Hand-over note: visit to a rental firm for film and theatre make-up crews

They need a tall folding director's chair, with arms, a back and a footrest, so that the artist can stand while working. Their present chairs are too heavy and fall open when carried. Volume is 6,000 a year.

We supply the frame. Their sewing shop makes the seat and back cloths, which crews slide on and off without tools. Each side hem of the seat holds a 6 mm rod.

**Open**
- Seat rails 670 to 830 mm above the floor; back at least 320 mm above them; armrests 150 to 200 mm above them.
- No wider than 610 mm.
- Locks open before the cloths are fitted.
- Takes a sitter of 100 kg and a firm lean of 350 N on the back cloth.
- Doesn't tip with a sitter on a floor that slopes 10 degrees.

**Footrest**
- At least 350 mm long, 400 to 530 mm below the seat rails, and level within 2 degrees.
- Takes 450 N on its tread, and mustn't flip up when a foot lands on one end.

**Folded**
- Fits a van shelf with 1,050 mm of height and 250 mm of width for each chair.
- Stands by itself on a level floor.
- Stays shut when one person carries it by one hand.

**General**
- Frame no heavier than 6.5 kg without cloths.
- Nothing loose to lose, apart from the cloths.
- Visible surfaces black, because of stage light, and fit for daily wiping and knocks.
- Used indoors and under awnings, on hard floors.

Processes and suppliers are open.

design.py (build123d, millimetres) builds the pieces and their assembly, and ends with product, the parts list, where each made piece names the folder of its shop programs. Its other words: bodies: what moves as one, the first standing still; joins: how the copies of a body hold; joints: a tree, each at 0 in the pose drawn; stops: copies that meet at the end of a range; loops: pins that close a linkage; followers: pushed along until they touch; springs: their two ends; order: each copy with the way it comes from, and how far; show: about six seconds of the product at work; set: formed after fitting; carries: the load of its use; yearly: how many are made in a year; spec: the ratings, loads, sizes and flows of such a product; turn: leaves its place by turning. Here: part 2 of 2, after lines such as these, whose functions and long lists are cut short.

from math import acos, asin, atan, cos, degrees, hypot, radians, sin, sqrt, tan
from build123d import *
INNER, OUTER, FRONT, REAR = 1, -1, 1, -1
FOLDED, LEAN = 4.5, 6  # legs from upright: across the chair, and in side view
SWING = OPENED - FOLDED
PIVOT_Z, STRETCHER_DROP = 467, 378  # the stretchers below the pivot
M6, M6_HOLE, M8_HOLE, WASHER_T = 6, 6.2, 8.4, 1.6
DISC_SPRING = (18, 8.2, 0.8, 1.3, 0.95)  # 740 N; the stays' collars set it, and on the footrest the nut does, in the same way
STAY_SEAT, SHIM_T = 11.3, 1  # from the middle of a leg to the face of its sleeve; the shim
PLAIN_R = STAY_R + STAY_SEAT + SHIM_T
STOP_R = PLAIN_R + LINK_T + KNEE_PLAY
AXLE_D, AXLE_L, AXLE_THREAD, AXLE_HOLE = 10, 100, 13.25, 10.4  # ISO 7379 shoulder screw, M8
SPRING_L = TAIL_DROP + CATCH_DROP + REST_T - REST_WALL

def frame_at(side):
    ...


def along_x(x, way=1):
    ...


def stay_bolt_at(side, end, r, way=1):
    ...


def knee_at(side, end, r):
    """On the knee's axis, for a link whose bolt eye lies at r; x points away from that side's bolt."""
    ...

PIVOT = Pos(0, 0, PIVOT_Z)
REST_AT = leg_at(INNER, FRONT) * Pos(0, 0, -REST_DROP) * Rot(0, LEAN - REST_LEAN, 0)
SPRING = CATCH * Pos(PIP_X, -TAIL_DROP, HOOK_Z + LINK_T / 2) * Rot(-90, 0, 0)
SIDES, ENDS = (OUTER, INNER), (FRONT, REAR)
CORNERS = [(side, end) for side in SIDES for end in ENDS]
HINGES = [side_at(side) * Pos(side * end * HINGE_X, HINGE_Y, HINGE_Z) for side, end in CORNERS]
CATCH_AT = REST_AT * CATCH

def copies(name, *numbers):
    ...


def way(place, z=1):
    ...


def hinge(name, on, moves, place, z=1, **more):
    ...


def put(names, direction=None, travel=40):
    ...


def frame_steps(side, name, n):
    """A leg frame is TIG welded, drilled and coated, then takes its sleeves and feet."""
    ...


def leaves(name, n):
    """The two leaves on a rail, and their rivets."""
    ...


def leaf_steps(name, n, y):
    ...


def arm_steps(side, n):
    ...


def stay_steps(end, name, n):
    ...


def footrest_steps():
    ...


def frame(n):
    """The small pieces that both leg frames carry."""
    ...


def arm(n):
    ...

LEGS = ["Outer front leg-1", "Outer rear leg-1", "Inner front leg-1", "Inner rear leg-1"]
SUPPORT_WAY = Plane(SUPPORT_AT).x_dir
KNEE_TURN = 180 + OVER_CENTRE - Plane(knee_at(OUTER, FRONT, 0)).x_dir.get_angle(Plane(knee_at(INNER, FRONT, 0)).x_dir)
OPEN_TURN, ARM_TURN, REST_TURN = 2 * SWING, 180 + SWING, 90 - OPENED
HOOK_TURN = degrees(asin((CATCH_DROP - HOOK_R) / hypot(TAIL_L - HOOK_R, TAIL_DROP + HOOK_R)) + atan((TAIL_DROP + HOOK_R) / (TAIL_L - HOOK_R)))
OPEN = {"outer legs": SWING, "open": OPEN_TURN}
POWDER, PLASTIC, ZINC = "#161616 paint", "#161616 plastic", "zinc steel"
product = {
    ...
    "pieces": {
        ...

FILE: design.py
        "Stay shim": {"bought": f"nylon washer {M8_HOLE} x {DISC_SPRING[0]} x {SHIM_T}", "material": "PA6", "finish": PLASTIC, "grams": 0.2},
        **{name: {"bought": "ISO 15979 blind rivet 4.8 x 10", "material": "mild steel S235", "finish": "blackened steel", "grams": 1.6, "set": True}
           for name in ("Hinge rivet", "Footrest rivet", "Catch rivet")},

        "Footrest bolt": {"bought": "ISO 7379 shoulder screw 10 x 100, M8, class 12.9", "material": "alloy steel 42CrMo4", "finish": "blackened steel", "grams": 76,
                          "threads": [{"male": True, "d": 8, "pitch": 1.25, "from": [0, 0, -AXLE_L - 2], "to": [0, 0, -AXLE_L - AXLE_THREAD]}]},
        "Friction washer": {"bought": "NYLON M10"}, "Support washer": {"bought": "ISO7089 M8", "finish": "blackened steel"},
        "Cap nut": {"bought": "DIN 986 M8 cap lock nut", "material": "mild steel S235", "finish": ZINC, "grams": 7,
                    "threads": [{"male": False, "d": 8, "pitch": 1.25, "from": [0, 0, 0], "to": [0, 0, 11.5]}]},
        "Support nut": {"bought": "ISO7040 M8", "finish": "blackened steel"},
    },
    # each bolt is listed with one of the pieces that it joins; it may turn with either
    "bodies": {
        "pivot bolts": [copy for name in ("Pivot bolt", "Pivot nut", "Pivot spacer", "Pivot spring") for copy in copies(name, 1, 2)],
        "outer frame": LEGS[:2] + frame(1) + ["Outer stretcher-1", "Support pin-1", "Support washer-1", "Support nut-1"] + copies("Footrest sleeve", 3, 4),
        "inner frame": LEGS[2:] + frame(2) + ["Inner stretcher-1"] + copies("Footrest sleeve", 1, 2),
        "front stop link": ["Front stop link-1", "Knee rivet-1"], "front plain link": ["Plain link-1"],
        "rear stop link": ["Rear stop link-1", "Knee rivet-2"], "rear plain link": ["Plain link-2"],
        "near arm": arm(1), "far arm": arm(2),
        "footrest": ["Footrest-1", "Footrest bracket-1", "Footrest barrel-1", "Footrest bolt-1", "Footrest spring-1", "Cap nut-1", "Friction washer-1",
                     "Catch bracket-1", "Catch spring-1", "Knee rivet-3"] + [copy for name in ("Footrest plug", "Footrest rivet", "Catch rivet") for copy in copies(name, 1, 2)],
        "hook": ["Catch hook-1"],
    },
    "joins": [
        # TIG fillet welds
        *([leg, other, "weld"] for k, leg in enumerate(LEGS) for other in (f"Seat rail-{k // 2 + 1}", f"{leg[:5]} stretcher-1")),
        *([f"{post}-{n}", f"{rail}-{n}", "weld"] for n in (1, 2) for post in ("Front post", "Back post") for rail in ("Arm base rail", "Armrest")),
        *([f"Foot-{k + 1}", leg, "press"] for k, leg in enumerate(LEGS)),
        *([f"{name} sleeve-{k + 1}", LEGS[k // 2], "press"] for name in ("Pivot", "Stay") for k in range(8)),
        *([f"Footrest sleeve-{n}", leg, "press"] for n, leg in enumerate((LEGS[2], LEGS[2], LEGS[0], LEGS[0]), 1)),
        *([f"{name}-{n}", f"{tube}-{n}", "press"] for n in (1, 2) for name, tube in (("Right seat plug", "Seat rail"), ("Left seat plug", "Seat rail"), ("Post plug", "Back post"))),
        *([f"{name} plug-{k + 1}", f"{tube}-{k // 2 + 1}", "press"] for name, tube in (("Base", "Arm base rail"), ("Rail", "Armrest")) for k in range(4)),
        *([f"Footrest plug-{n}", "Footrest-1", "press"] for n in (1, 2)),
        # blind rivets: their mandrels swell them behind the wall
        *([rivet, f"{rail}-{n}", "stake"] for leaf, rail in (("Hinge leaf", "Seat rail"), ("Arm leaf", "Arm base rail")) for n in (1, 2) for rivet in leaves(leaf, n)[1]),
        *([f"{name} rivet-{n}", "Footrest-1", "stake"] for name in ("Footrest", "Catch") for n in (1, 2)),
        # riveted over on the stop links, the catch's bracket and the hinges' fixed leaves
        *([f"Knee rivet-{n}", plate, "stake"] for n, plate in enumerate(("Front stop link-1", "Rear stop link-1", "Catch bracket-1"), 1)),
        *([f"Hinge pin-{n}", f"Hinge leaf-{n}", "stake"] for n in (1, 2, 3, 4)),
    ],
    "joints": [
        # The main pivot is one joint: "outer legs" only lets both frames swing alike about the bolts
        # Disc springs press its nylon spacers; with the friction of the stays they keep the folded frame shut
        # The user lifts the frame by its rails to spread it, and sets it down with the pivot 76 lower
        hinge("outer legs", "pivot bolts", "outer frame", PIVOT * along_x(0), lifted=True, holds_by=["Pivot spacer-1", "Pivot sleeve-2"]),
        hinge("open", "outer frame", "inner frame", PIVOT * along_x(0), -1, range=[0, OPEN_TURN], lifted=True, holds_by=["Pivot spacer-1", "Pivot sleeve-5"]),
        # the stays end the opening; their knees drop past straight onto the lugs, where the sprung shims and the taut seat keep them
        hinge("front stay", "outer frame", "front stop link", stay_bolt_at(OUTER, FRONT, STOP_R), holds_by=["Stay shim-1", "Front stop link-1"]),
        hinge("front knee", "front stop link", "front plain link", knee_at(OUTER, FRONT, STOP_R), range=[0, KNEE_TURN], holds_by=["Stay shim-3", "Plain link-1"]),
        hinge("rear stay", "outer frame", "rear stop link", stay_bolt_at(OUTER, REAR, STOP_R), -1, holds_by=["Stay shim-2", "Rear stop link-1"]),
        hinge("rear knee", "rear stop link", "rear plain link", knee_at(OUTER, REAR, STOP_R), -1, range=[0, KNEE_TURN], holds_by=["Stay shim-4", "Plain link-2"]),
        # swung by hand; an arm's weight keeps it on either stop, and in use the back cloth pulls it home
        hinge("near arm", "outer frame", "near arm", HINGES[0] * along_x(0), range=[0, ARM_TURN], holds_by="hand"),
        hinge("far arm", "inner frame", "far arm", HINGES[2] * along_x(0), range=[0, ARM_TURN], holds_by="hand"),
        hinge("footrest", "inner frame", "footrest", REST_AT * along_x(0), -1, range=[0, REST_TURN], after=OPEN, holds_by=["Friction washer-1", "Footrest sleeve-1"]),
        hinge("hook", "footrest", "hook", CATCH_AT, range=[0, HOOK_TURN]),
    ],
    "loops": [{"between": [f"{name} plain link", "inner frame"], "at": list(stay_bolt_at(INNER, end, PLAIN_R).position), "axis": way(stay_bolt_at(INNER, end, 0))}
              for name, end in (("front", FRONT), ("rear", REAR))],
    "followers": [{"joint": "hook", "between": ["Catch hook-1", "Support pin-1"], "toward": -1}],
    "springs": [{"copy": "Catch spring-1", "from": ["hook", list((REST_AT * SPRING).position)], "to": ["footrest", list((REST_AT * SPRING * Pos(0, 0, SPRING_L)).position)]}],
    "stops": [
        {"joint": "open", "at": 0, "between": ["Seat rail-1", "Seat rail-2"]},
        {"joint": "front knee", "at": KNEE_TURN, "between": ["Front stop link-1", "Plain link-1"]},
        {"joint": "rear knee", "at": KNEE_TURN, "between": ["Rear stop link-1", "Plain link-2"]},
        {"joint": "near arm", "at": 0, "between": ["Back post-1", "Seat rail-1"]},
        {"joint": "far arm", "at": 0, "between": ["Back post-2", "Seat rail-2"]},
        {"joint": "near arm", "at": ARM_TURN, "between": ["Arm base rail-1", "Seat rail-1"]},
        {"joint": "far arm", "at": ARM_TURN, "between": ["Arm base rail-2", "Seat rail-2"]},
        {"joint": "footrest", "at": 0, "between": ["Footrest bracket-1", "Inner front leg-1"]},
        {"joint": "footrest", "at": REST_TURN, "between": ["Catch bracket-1", "Support pin-1"]},
        *({"joint": "hook", "at": at, "between": ["Catch hook-1", "Footrest-1"]} for at in (0, HOOK_TURN)),
    ],
    "order": [
        *frame_steps(OUTER, "Outer", 1), *leaf_steps("Hinge leaf", 1, OUTER),
        {"group": "inner frame", "steps": [*frame_steps(INNER, "Inner", 2), *leaf_steps("Hinge leaf", 2, INNER), *footrest_steps()]},
        # the inner frame goes rail first through the wide, low part of the outer one, is lifted to the pivot and swung shut
        {"put": ["@inner frame"], "turn": {"at": [0, 0, PIVOT_Z], "axis": [-1, 0, 0], "angle": 90 - 2 * FOLDED},
         "path": [list(Plane(frame_at(OUTER)).y_dir * -170), way(frame_at(OUTER), -318), list(Plane(frame_at(OUTER)).y_dir * -350)]},
        *(put(f"{name} seat plug-{n}", (side * hand, 0, 0)) for n, side in enumerate(SIDES, 1) for name, hand in (("Right", 1), ("Left", -1))),
        put(copies("Pivot spacer", 1, 2), (0, -1, 0)),
        *(step for n, end in enumerate(ENDS, 1) for step in (put(f"Pivot bolt-{n}", (end, 0, 0), 70), put(f"Pivot spring-{n}", (-end, 0, 0)), put(f"Pivot nut-{n}", (-end, 0, 0)))),
        # the stays are bolted on with the frame half open, where key and spanner have room
        *stay_steps(FRONT, "Front", 1), *stay_steps(REAR, "Rear", 2),
        {"group": "near arm", "steps": arm_steps(OUTER, 1)}, put("@near arm", (0, -1, 0)),
        {"group": "far arm", "steps": arm_steps(INNER, 2)}, put("@far arm", (0, 1, 0)),
        *({"put": [f"Hinge pin-{n}"], "path": [[-70 * side, 0, 0], [0, 0, 40]]} for n, (side, _) in enumerate(CORNERS, 1)),
        put("Support pin-1", SUPPORT_WAY), put("Support washer-1", -SUPPORT_WAY), put("Support nut-1", -SUPPORT_WAY),
    ],
    "show": [{"move": OPEN, "seconds": 2}, {"move": {"outer legs": SWING, "front knee": KNEE_TURN, "rear knee": KNEE_TURN}, "seconds": 0.5},
             {"move": {"near arm": ARM_TURN, "far arm": ARM_TURN}, "seconds": 2.5}, {"move": {"footrest": REST_TURN}, "seconds": 1.5}],
    # the sitter loads the open chair, through the seat cloth, which also pulls the rails inward
    "carries": [{"on": ["Seat rail-1", "Seat rail-2"], "newtons": 1110}],
    # a sitter's feet press only on the lowered footrest; a lean of 410 N on the back cloth pulls both raised posts inward at once, like 300 N at their tops
    "spec": {"size": [None, None, 910], "grams": 5400, "loads": [{"joint": "footrest", "newtons": 500}, {"joint": "near arm", "newtons": 300}]},
}
